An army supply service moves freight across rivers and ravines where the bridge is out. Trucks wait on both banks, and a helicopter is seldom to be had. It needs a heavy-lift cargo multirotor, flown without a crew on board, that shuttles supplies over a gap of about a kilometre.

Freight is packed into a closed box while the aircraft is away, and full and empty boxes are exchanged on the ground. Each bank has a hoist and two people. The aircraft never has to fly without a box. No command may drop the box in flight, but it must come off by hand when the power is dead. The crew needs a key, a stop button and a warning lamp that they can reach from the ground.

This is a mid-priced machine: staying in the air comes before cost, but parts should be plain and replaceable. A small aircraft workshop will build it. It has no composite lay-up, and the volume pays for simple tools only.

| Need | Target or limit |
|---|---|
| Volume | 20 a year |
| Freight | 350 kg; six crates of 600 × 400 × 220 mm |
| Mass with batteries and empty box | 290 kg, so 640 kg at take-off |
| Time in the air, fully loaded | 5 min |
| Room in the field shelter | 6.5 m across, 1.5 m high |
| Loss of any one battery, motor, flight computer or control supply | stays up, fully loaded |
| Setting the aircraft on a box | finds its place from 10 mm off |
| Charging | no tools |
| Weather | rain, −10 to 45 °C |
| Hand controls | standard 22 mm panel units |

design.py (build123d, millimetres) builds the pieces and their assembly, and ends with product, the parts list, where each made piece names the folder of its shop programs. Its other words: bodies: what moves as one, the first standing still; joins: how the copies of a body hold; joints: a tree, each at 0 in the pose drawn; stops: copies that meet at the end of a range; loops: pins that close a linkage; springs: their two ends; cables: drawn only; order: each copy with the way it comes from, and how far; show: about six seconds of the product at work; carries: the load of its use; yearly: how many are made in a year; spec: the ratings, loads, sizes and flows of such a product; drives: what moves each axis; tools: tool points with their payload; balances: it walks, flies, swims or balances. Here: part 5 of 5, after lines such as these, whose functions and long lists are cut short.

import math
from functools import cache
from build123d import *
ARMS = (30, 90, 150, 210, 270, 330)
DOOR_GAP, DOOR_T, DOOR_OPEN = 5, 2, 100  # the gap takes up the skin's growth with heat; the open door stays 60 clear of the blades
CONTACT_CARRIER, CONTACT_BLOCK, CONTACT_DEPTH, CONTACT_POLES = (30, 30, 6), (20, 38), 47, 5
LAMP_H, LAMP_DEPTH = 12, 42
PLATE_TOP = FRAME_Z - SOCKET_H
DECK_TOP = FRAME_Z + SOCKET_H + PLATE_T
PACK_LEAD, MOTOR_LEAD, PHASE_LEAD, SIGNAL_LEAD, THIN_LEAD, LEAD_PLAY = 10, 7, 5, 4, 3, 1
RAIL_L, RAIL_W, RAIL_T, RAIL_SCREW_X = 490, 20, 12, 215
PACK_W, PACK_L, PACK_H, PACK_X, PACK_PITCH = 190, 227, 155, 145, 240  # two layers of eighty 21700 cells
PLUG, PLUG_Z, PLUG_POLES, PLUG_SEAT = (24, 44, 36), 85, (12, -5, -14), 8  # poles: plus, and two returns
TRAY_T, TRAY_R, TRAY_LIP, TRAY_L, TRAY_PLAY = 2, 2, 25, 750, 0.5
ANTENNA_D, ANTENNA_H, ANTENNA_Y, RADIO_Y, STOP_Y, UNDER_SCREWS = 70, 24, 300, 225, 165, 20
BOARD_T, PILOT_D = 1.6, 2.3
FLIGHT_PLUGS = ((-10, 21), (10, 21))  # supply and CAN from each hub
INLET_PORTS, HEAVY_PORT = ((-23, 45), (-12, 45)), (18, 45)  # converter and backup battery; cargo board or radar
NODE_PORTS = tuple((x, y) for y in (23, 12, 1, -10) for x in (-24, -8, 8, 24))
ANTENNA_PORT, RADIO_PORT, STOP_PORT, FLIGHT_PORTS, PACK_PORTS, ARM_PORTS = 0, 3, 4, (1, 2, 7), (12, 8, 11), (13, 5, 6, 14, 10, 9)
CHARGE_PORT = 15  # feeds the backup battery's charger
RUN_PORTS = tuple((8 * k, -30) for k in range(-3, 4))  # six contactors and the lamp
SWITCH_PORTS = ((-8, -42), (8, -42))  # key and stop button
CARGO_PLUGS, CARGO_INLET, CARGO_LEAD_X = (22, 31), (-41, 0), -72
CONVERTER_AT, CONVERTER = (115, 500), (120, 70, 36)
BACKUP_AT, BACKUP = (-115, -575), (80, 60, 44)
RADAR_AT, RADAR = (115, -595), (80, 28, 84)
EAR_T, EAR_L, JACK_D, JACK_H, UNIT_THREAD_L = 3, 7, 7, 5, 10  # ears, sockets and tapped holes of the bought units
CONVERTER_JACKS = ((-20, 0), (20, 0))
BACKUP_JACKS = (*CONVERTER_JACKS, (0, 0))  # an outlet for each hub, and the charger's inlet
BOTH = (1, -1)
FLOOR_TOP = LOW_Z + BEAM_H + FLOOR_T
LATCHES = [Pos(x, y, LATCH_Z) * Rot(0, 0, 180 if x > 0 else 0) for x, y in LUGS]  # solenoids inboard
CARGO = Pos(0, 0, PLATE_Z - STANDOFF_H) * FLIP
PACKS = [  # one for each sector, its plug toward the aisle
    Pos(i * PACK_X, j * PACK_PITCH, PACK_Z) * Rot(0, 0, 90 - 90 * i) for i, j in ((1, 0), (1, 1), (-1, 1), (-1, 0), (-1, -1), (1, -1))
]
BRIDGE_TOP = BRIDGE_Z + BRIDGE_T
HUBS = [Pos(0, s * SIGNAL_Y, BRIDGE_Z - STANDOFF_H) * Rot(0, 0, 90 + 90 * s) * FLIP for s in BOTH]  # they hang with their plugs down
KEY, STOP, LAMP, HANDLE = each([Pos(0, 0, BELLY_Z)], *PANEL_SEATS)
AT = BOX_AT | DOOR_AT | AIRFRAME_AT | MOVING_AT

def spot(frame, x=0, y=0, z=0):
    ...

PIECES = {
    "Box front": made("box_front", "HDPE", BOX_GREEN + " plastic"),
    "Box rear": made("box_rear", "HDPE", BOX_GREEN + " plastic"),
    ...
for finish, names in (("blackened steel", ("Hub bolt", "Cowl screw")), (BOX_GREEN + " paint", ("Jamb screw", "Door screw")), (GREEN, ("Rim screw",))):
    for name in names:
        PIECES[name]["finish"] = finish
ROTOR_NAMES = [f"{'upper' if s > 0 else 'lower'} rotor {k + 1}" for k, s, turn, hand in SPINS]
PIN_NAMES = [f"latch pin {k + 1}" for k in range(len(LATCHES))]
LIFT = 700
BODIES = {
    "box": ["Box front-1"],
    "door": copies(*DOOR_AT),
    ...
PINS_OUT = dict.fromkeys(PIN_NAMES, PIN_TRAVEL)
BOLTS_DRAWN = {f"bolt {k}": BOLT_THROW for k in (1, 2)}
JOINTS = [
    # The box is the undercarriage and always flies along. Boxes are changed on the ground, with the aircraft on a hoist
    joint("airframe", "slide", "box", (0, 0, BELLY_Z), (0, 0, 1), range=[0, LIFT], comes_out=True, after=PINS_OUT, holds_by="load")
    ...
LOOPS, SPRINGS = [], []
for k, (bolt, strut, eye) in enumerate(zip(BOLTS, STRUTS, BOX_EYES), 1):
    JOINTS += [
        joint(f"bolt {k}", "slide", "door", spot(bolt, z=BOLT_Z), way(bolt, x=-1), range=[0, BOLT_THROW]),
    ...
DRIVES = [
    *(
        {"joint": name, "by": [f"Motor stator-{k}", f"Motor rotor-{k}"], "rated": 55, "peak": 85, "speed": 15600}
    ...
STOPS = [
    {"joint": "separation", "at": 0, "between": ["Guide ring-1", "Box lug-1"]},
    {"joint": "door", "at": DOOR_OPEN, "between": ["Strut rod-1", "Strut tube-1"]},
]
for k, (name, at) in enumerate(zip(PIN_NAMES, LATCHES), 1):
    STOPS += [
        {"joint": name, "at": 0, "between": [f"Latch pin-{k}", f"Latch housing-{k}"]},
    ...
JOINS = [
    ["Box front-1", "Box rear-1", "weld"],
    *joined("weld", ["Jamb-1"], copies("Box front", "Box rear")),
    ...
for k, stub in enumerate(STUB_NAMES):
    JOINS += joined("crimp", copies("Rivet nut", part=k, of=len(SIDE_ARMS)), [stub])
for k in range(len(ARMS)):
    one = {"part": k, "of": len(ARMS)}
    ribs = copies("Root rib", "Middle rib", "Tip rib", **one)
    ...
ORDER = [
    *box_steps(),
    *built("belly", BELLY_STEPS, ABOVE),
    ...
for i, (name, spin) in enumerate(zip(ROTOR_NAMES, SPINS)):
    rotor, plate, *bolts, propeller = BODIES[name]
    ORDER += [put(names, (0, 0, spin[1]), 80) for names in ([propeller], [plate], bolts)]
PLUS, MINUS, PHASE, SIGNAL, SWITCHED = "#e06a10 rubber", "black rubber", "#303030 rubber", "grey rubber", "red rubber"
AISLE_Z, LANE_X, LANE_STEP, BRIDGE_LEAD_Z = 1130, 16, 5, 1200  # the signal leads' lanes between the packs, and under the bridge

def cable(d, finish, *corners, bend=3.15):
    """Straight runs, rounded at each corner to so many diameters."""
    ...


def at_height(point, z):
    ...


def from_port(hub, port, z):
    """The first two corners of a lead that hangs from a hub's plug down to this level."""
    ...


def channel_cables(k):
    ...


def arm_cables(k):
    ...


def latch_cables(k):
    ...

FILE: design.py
def hub_cables(h):
    hub, s = HUBS[h], BOTH[h]

    def along_aisle(d, port, z, end):
        """Between the packs to nose or tail, and down into a socket."""
        start = from_port(hub, port, z)
        mouth = Vector(math.copysign(LANE_X, start[0].X), math.copysign(TRAY_L / 2 + LANE_X, end.Y), z)
        return cable(d, SIGNAL, *start, mouth, at_height(end, z), end)

    def under_bridge(port, end):
        return cable(SIGNAL_LEAD, SIGNAL, *from_port(hub, NODE_PORTS[port], BRIDGE_LEAD_Z), at_height(end, BRIDGE_LEAD_Z), end)

    def to_flank(port, seat, depth):
        """Under a tray to one of the hand controls."""
        start = from_port(hub, port, DECK_TOP + RAIL_T / 2)
        ends = [spot(seat, s * CONTACT_POLES, 0, -depth - z) for z in (25, 0)]
        return cable(THIN_LEAD, SWITCHED, *start, Vector(RAIL_L / 2 + 30, start[0].Y, start[1].Z), *ends)

    inlet, outlet = (spot(AT["Converter"][h], s * x, y, CONVERTER[2] + JACK_H) for x, y in CONVERTER_JACKS)
    tap = spot(PACKS[1 + h], -(PACK_W + PLUG[0]) / 2, s * PLUG[1] / 2, PLUG_Z)
    backup, charger = (spot(AT["Backup battery"][0], *BACKUP_JACKS[k], BACKUP[2] + JACK_H) for k in (1 - h, -1))
    boards = [spot(board, *FLIGHT_PLUGS[h], BOARD_T) for board in AT["Flight board"]]
    monitors = [spot(pack, -(PACK_W + PLUG[0]) / 2, 0, PLUG_Z + PLUG[2] / 2) for pack in PACKS[3 * h :]]
    return [
        cable(PHASE_LEAD, PLUS, tap, Vector(tap.X, TRAY_L / 2 + LANE_X, tap.Z), at_height(inlet, tap.Z), inlet),
        along_aisle(PHASE_LEAD, INLET_PORTS[0], AISLE_Z, outlet),
        along_aisle(PHASE_LEAD, INLET_PORTS[1], AISLE_Z + (7 + h) * LANE_STEP, backup),
        *(along_aisle(SIGNAL_LEAD, NODE_PORTS[FLIGHT_PORTS[k]], AISLE_Z + (1 + k + 3 * h) * LANE_STEP, end) for k, end in enumerate(boards)),
        *(under_bridge(port, Vector(0, s * y, BRIDGE_TOP)) for port, y in ((ANTENNA_PORT, ANTENNA_Y), (RADIO_PORT, RADIO_Y), (STOP_PORT, STOP_Y))),
        *(under_bridge(port, end) for port, end in zip(PACK_PORTS, monitors)),
        to_flank(SWITCH_PORTS[0], KEY, CONTACT_DEPTH),
        to_flank(SWITCH_PORTS[1], STOP, CONTACT_DEPTH),
        to_flank(RUN_PORTS[-1], LAMP, LAMP_DEPTH),
        cargo_cable() if h == 0 else along_aisle(SIGNAL_LEAD, HEAVY_PORT, AISLE_Z + 9 * LANE_STEP, spot(AT["Radar"][0], z=RADAR[2] + JACK_H)),
        *([along_aisle(SIGNAL_LEAD, NODE_PORTS[CHARGE_PORT], AISLE_Z + 10 * LANE_STEP, charger)] if h == 1 else []),
    ]


def cargo_cable():
    """Down the well, through the grommet, and up into the cargo board's plug."""
    inlet = spot(CARGO, *CARGO_INLET, BOARD_T)
    low = inlet.Z - 30
    through = [Vector(CARGO_LEAD_X, 0, z) for z in (PLATE_TOP + 30, low)]
    return cable(SIGNAL_LEAD, SIGNAL, *from_port(HUBS[0], HEAVY_PORT, AISLE_Z), *through, at_height(inlet, low), inlet)


CABLES = [
    *(one for k in range(len(ARMS)) for one in channel_cables(k) + arm_cables(k)),
    *(one for k in range(len(LATCHES)) for one in latch_cables(k)),
    *(one for h in range(len(HUBS)) for one in hub_cables(h)),
]


product = {
    "name": "Heavy-lift cargo multirotor",
    "yearly": 20,
    "pieces": PIECES,
    "bodies": BODIES,
    "joins": JOINS,
    "joints": JOINTS,
    "loops": LOOPS,
    "stops": STOPS,
    "springs": SPRINGS,
    "drives": DRIVES,
    "cables": CABLES,
    "order": ORDER,
    "balances": True,
    "tools": [{"on": "Floor-1", "at": [0, 0, FLOOR_TOP], "payload_kg": 350}],
    "carries": [{"on": ["Floor-1"], "newtons": 3430}],
    "show": [
        {"move": PINS_OUT, "seconds": 0.2},
        {"move": {"separation": LIFT / 4}, "seconds": 0.6},
        {"move": {"separation": 0}, "seconds": 0.6},
        {"move": dict.fromkeys(PIN_NAMES, 0), "seconds": 0.2},
        {"move": BOLTS_DRAWN, "seconds": 0.2},
        {"move": {"door": DOOR_OPEN}, "seconds": 1},
        {"move": {"door": 0}, "seconds": 0.8},
        {"move": dict.fromkeys(BOLTS_DRAWN, 0), "seconds": 0.2},
        {"move": dict.fromkeys(ROTOR_NAMES, 2160), "seconds": 2.6, "steady": True},
    ],
    "spec": {"grams": 290000, "volts": 288},
}
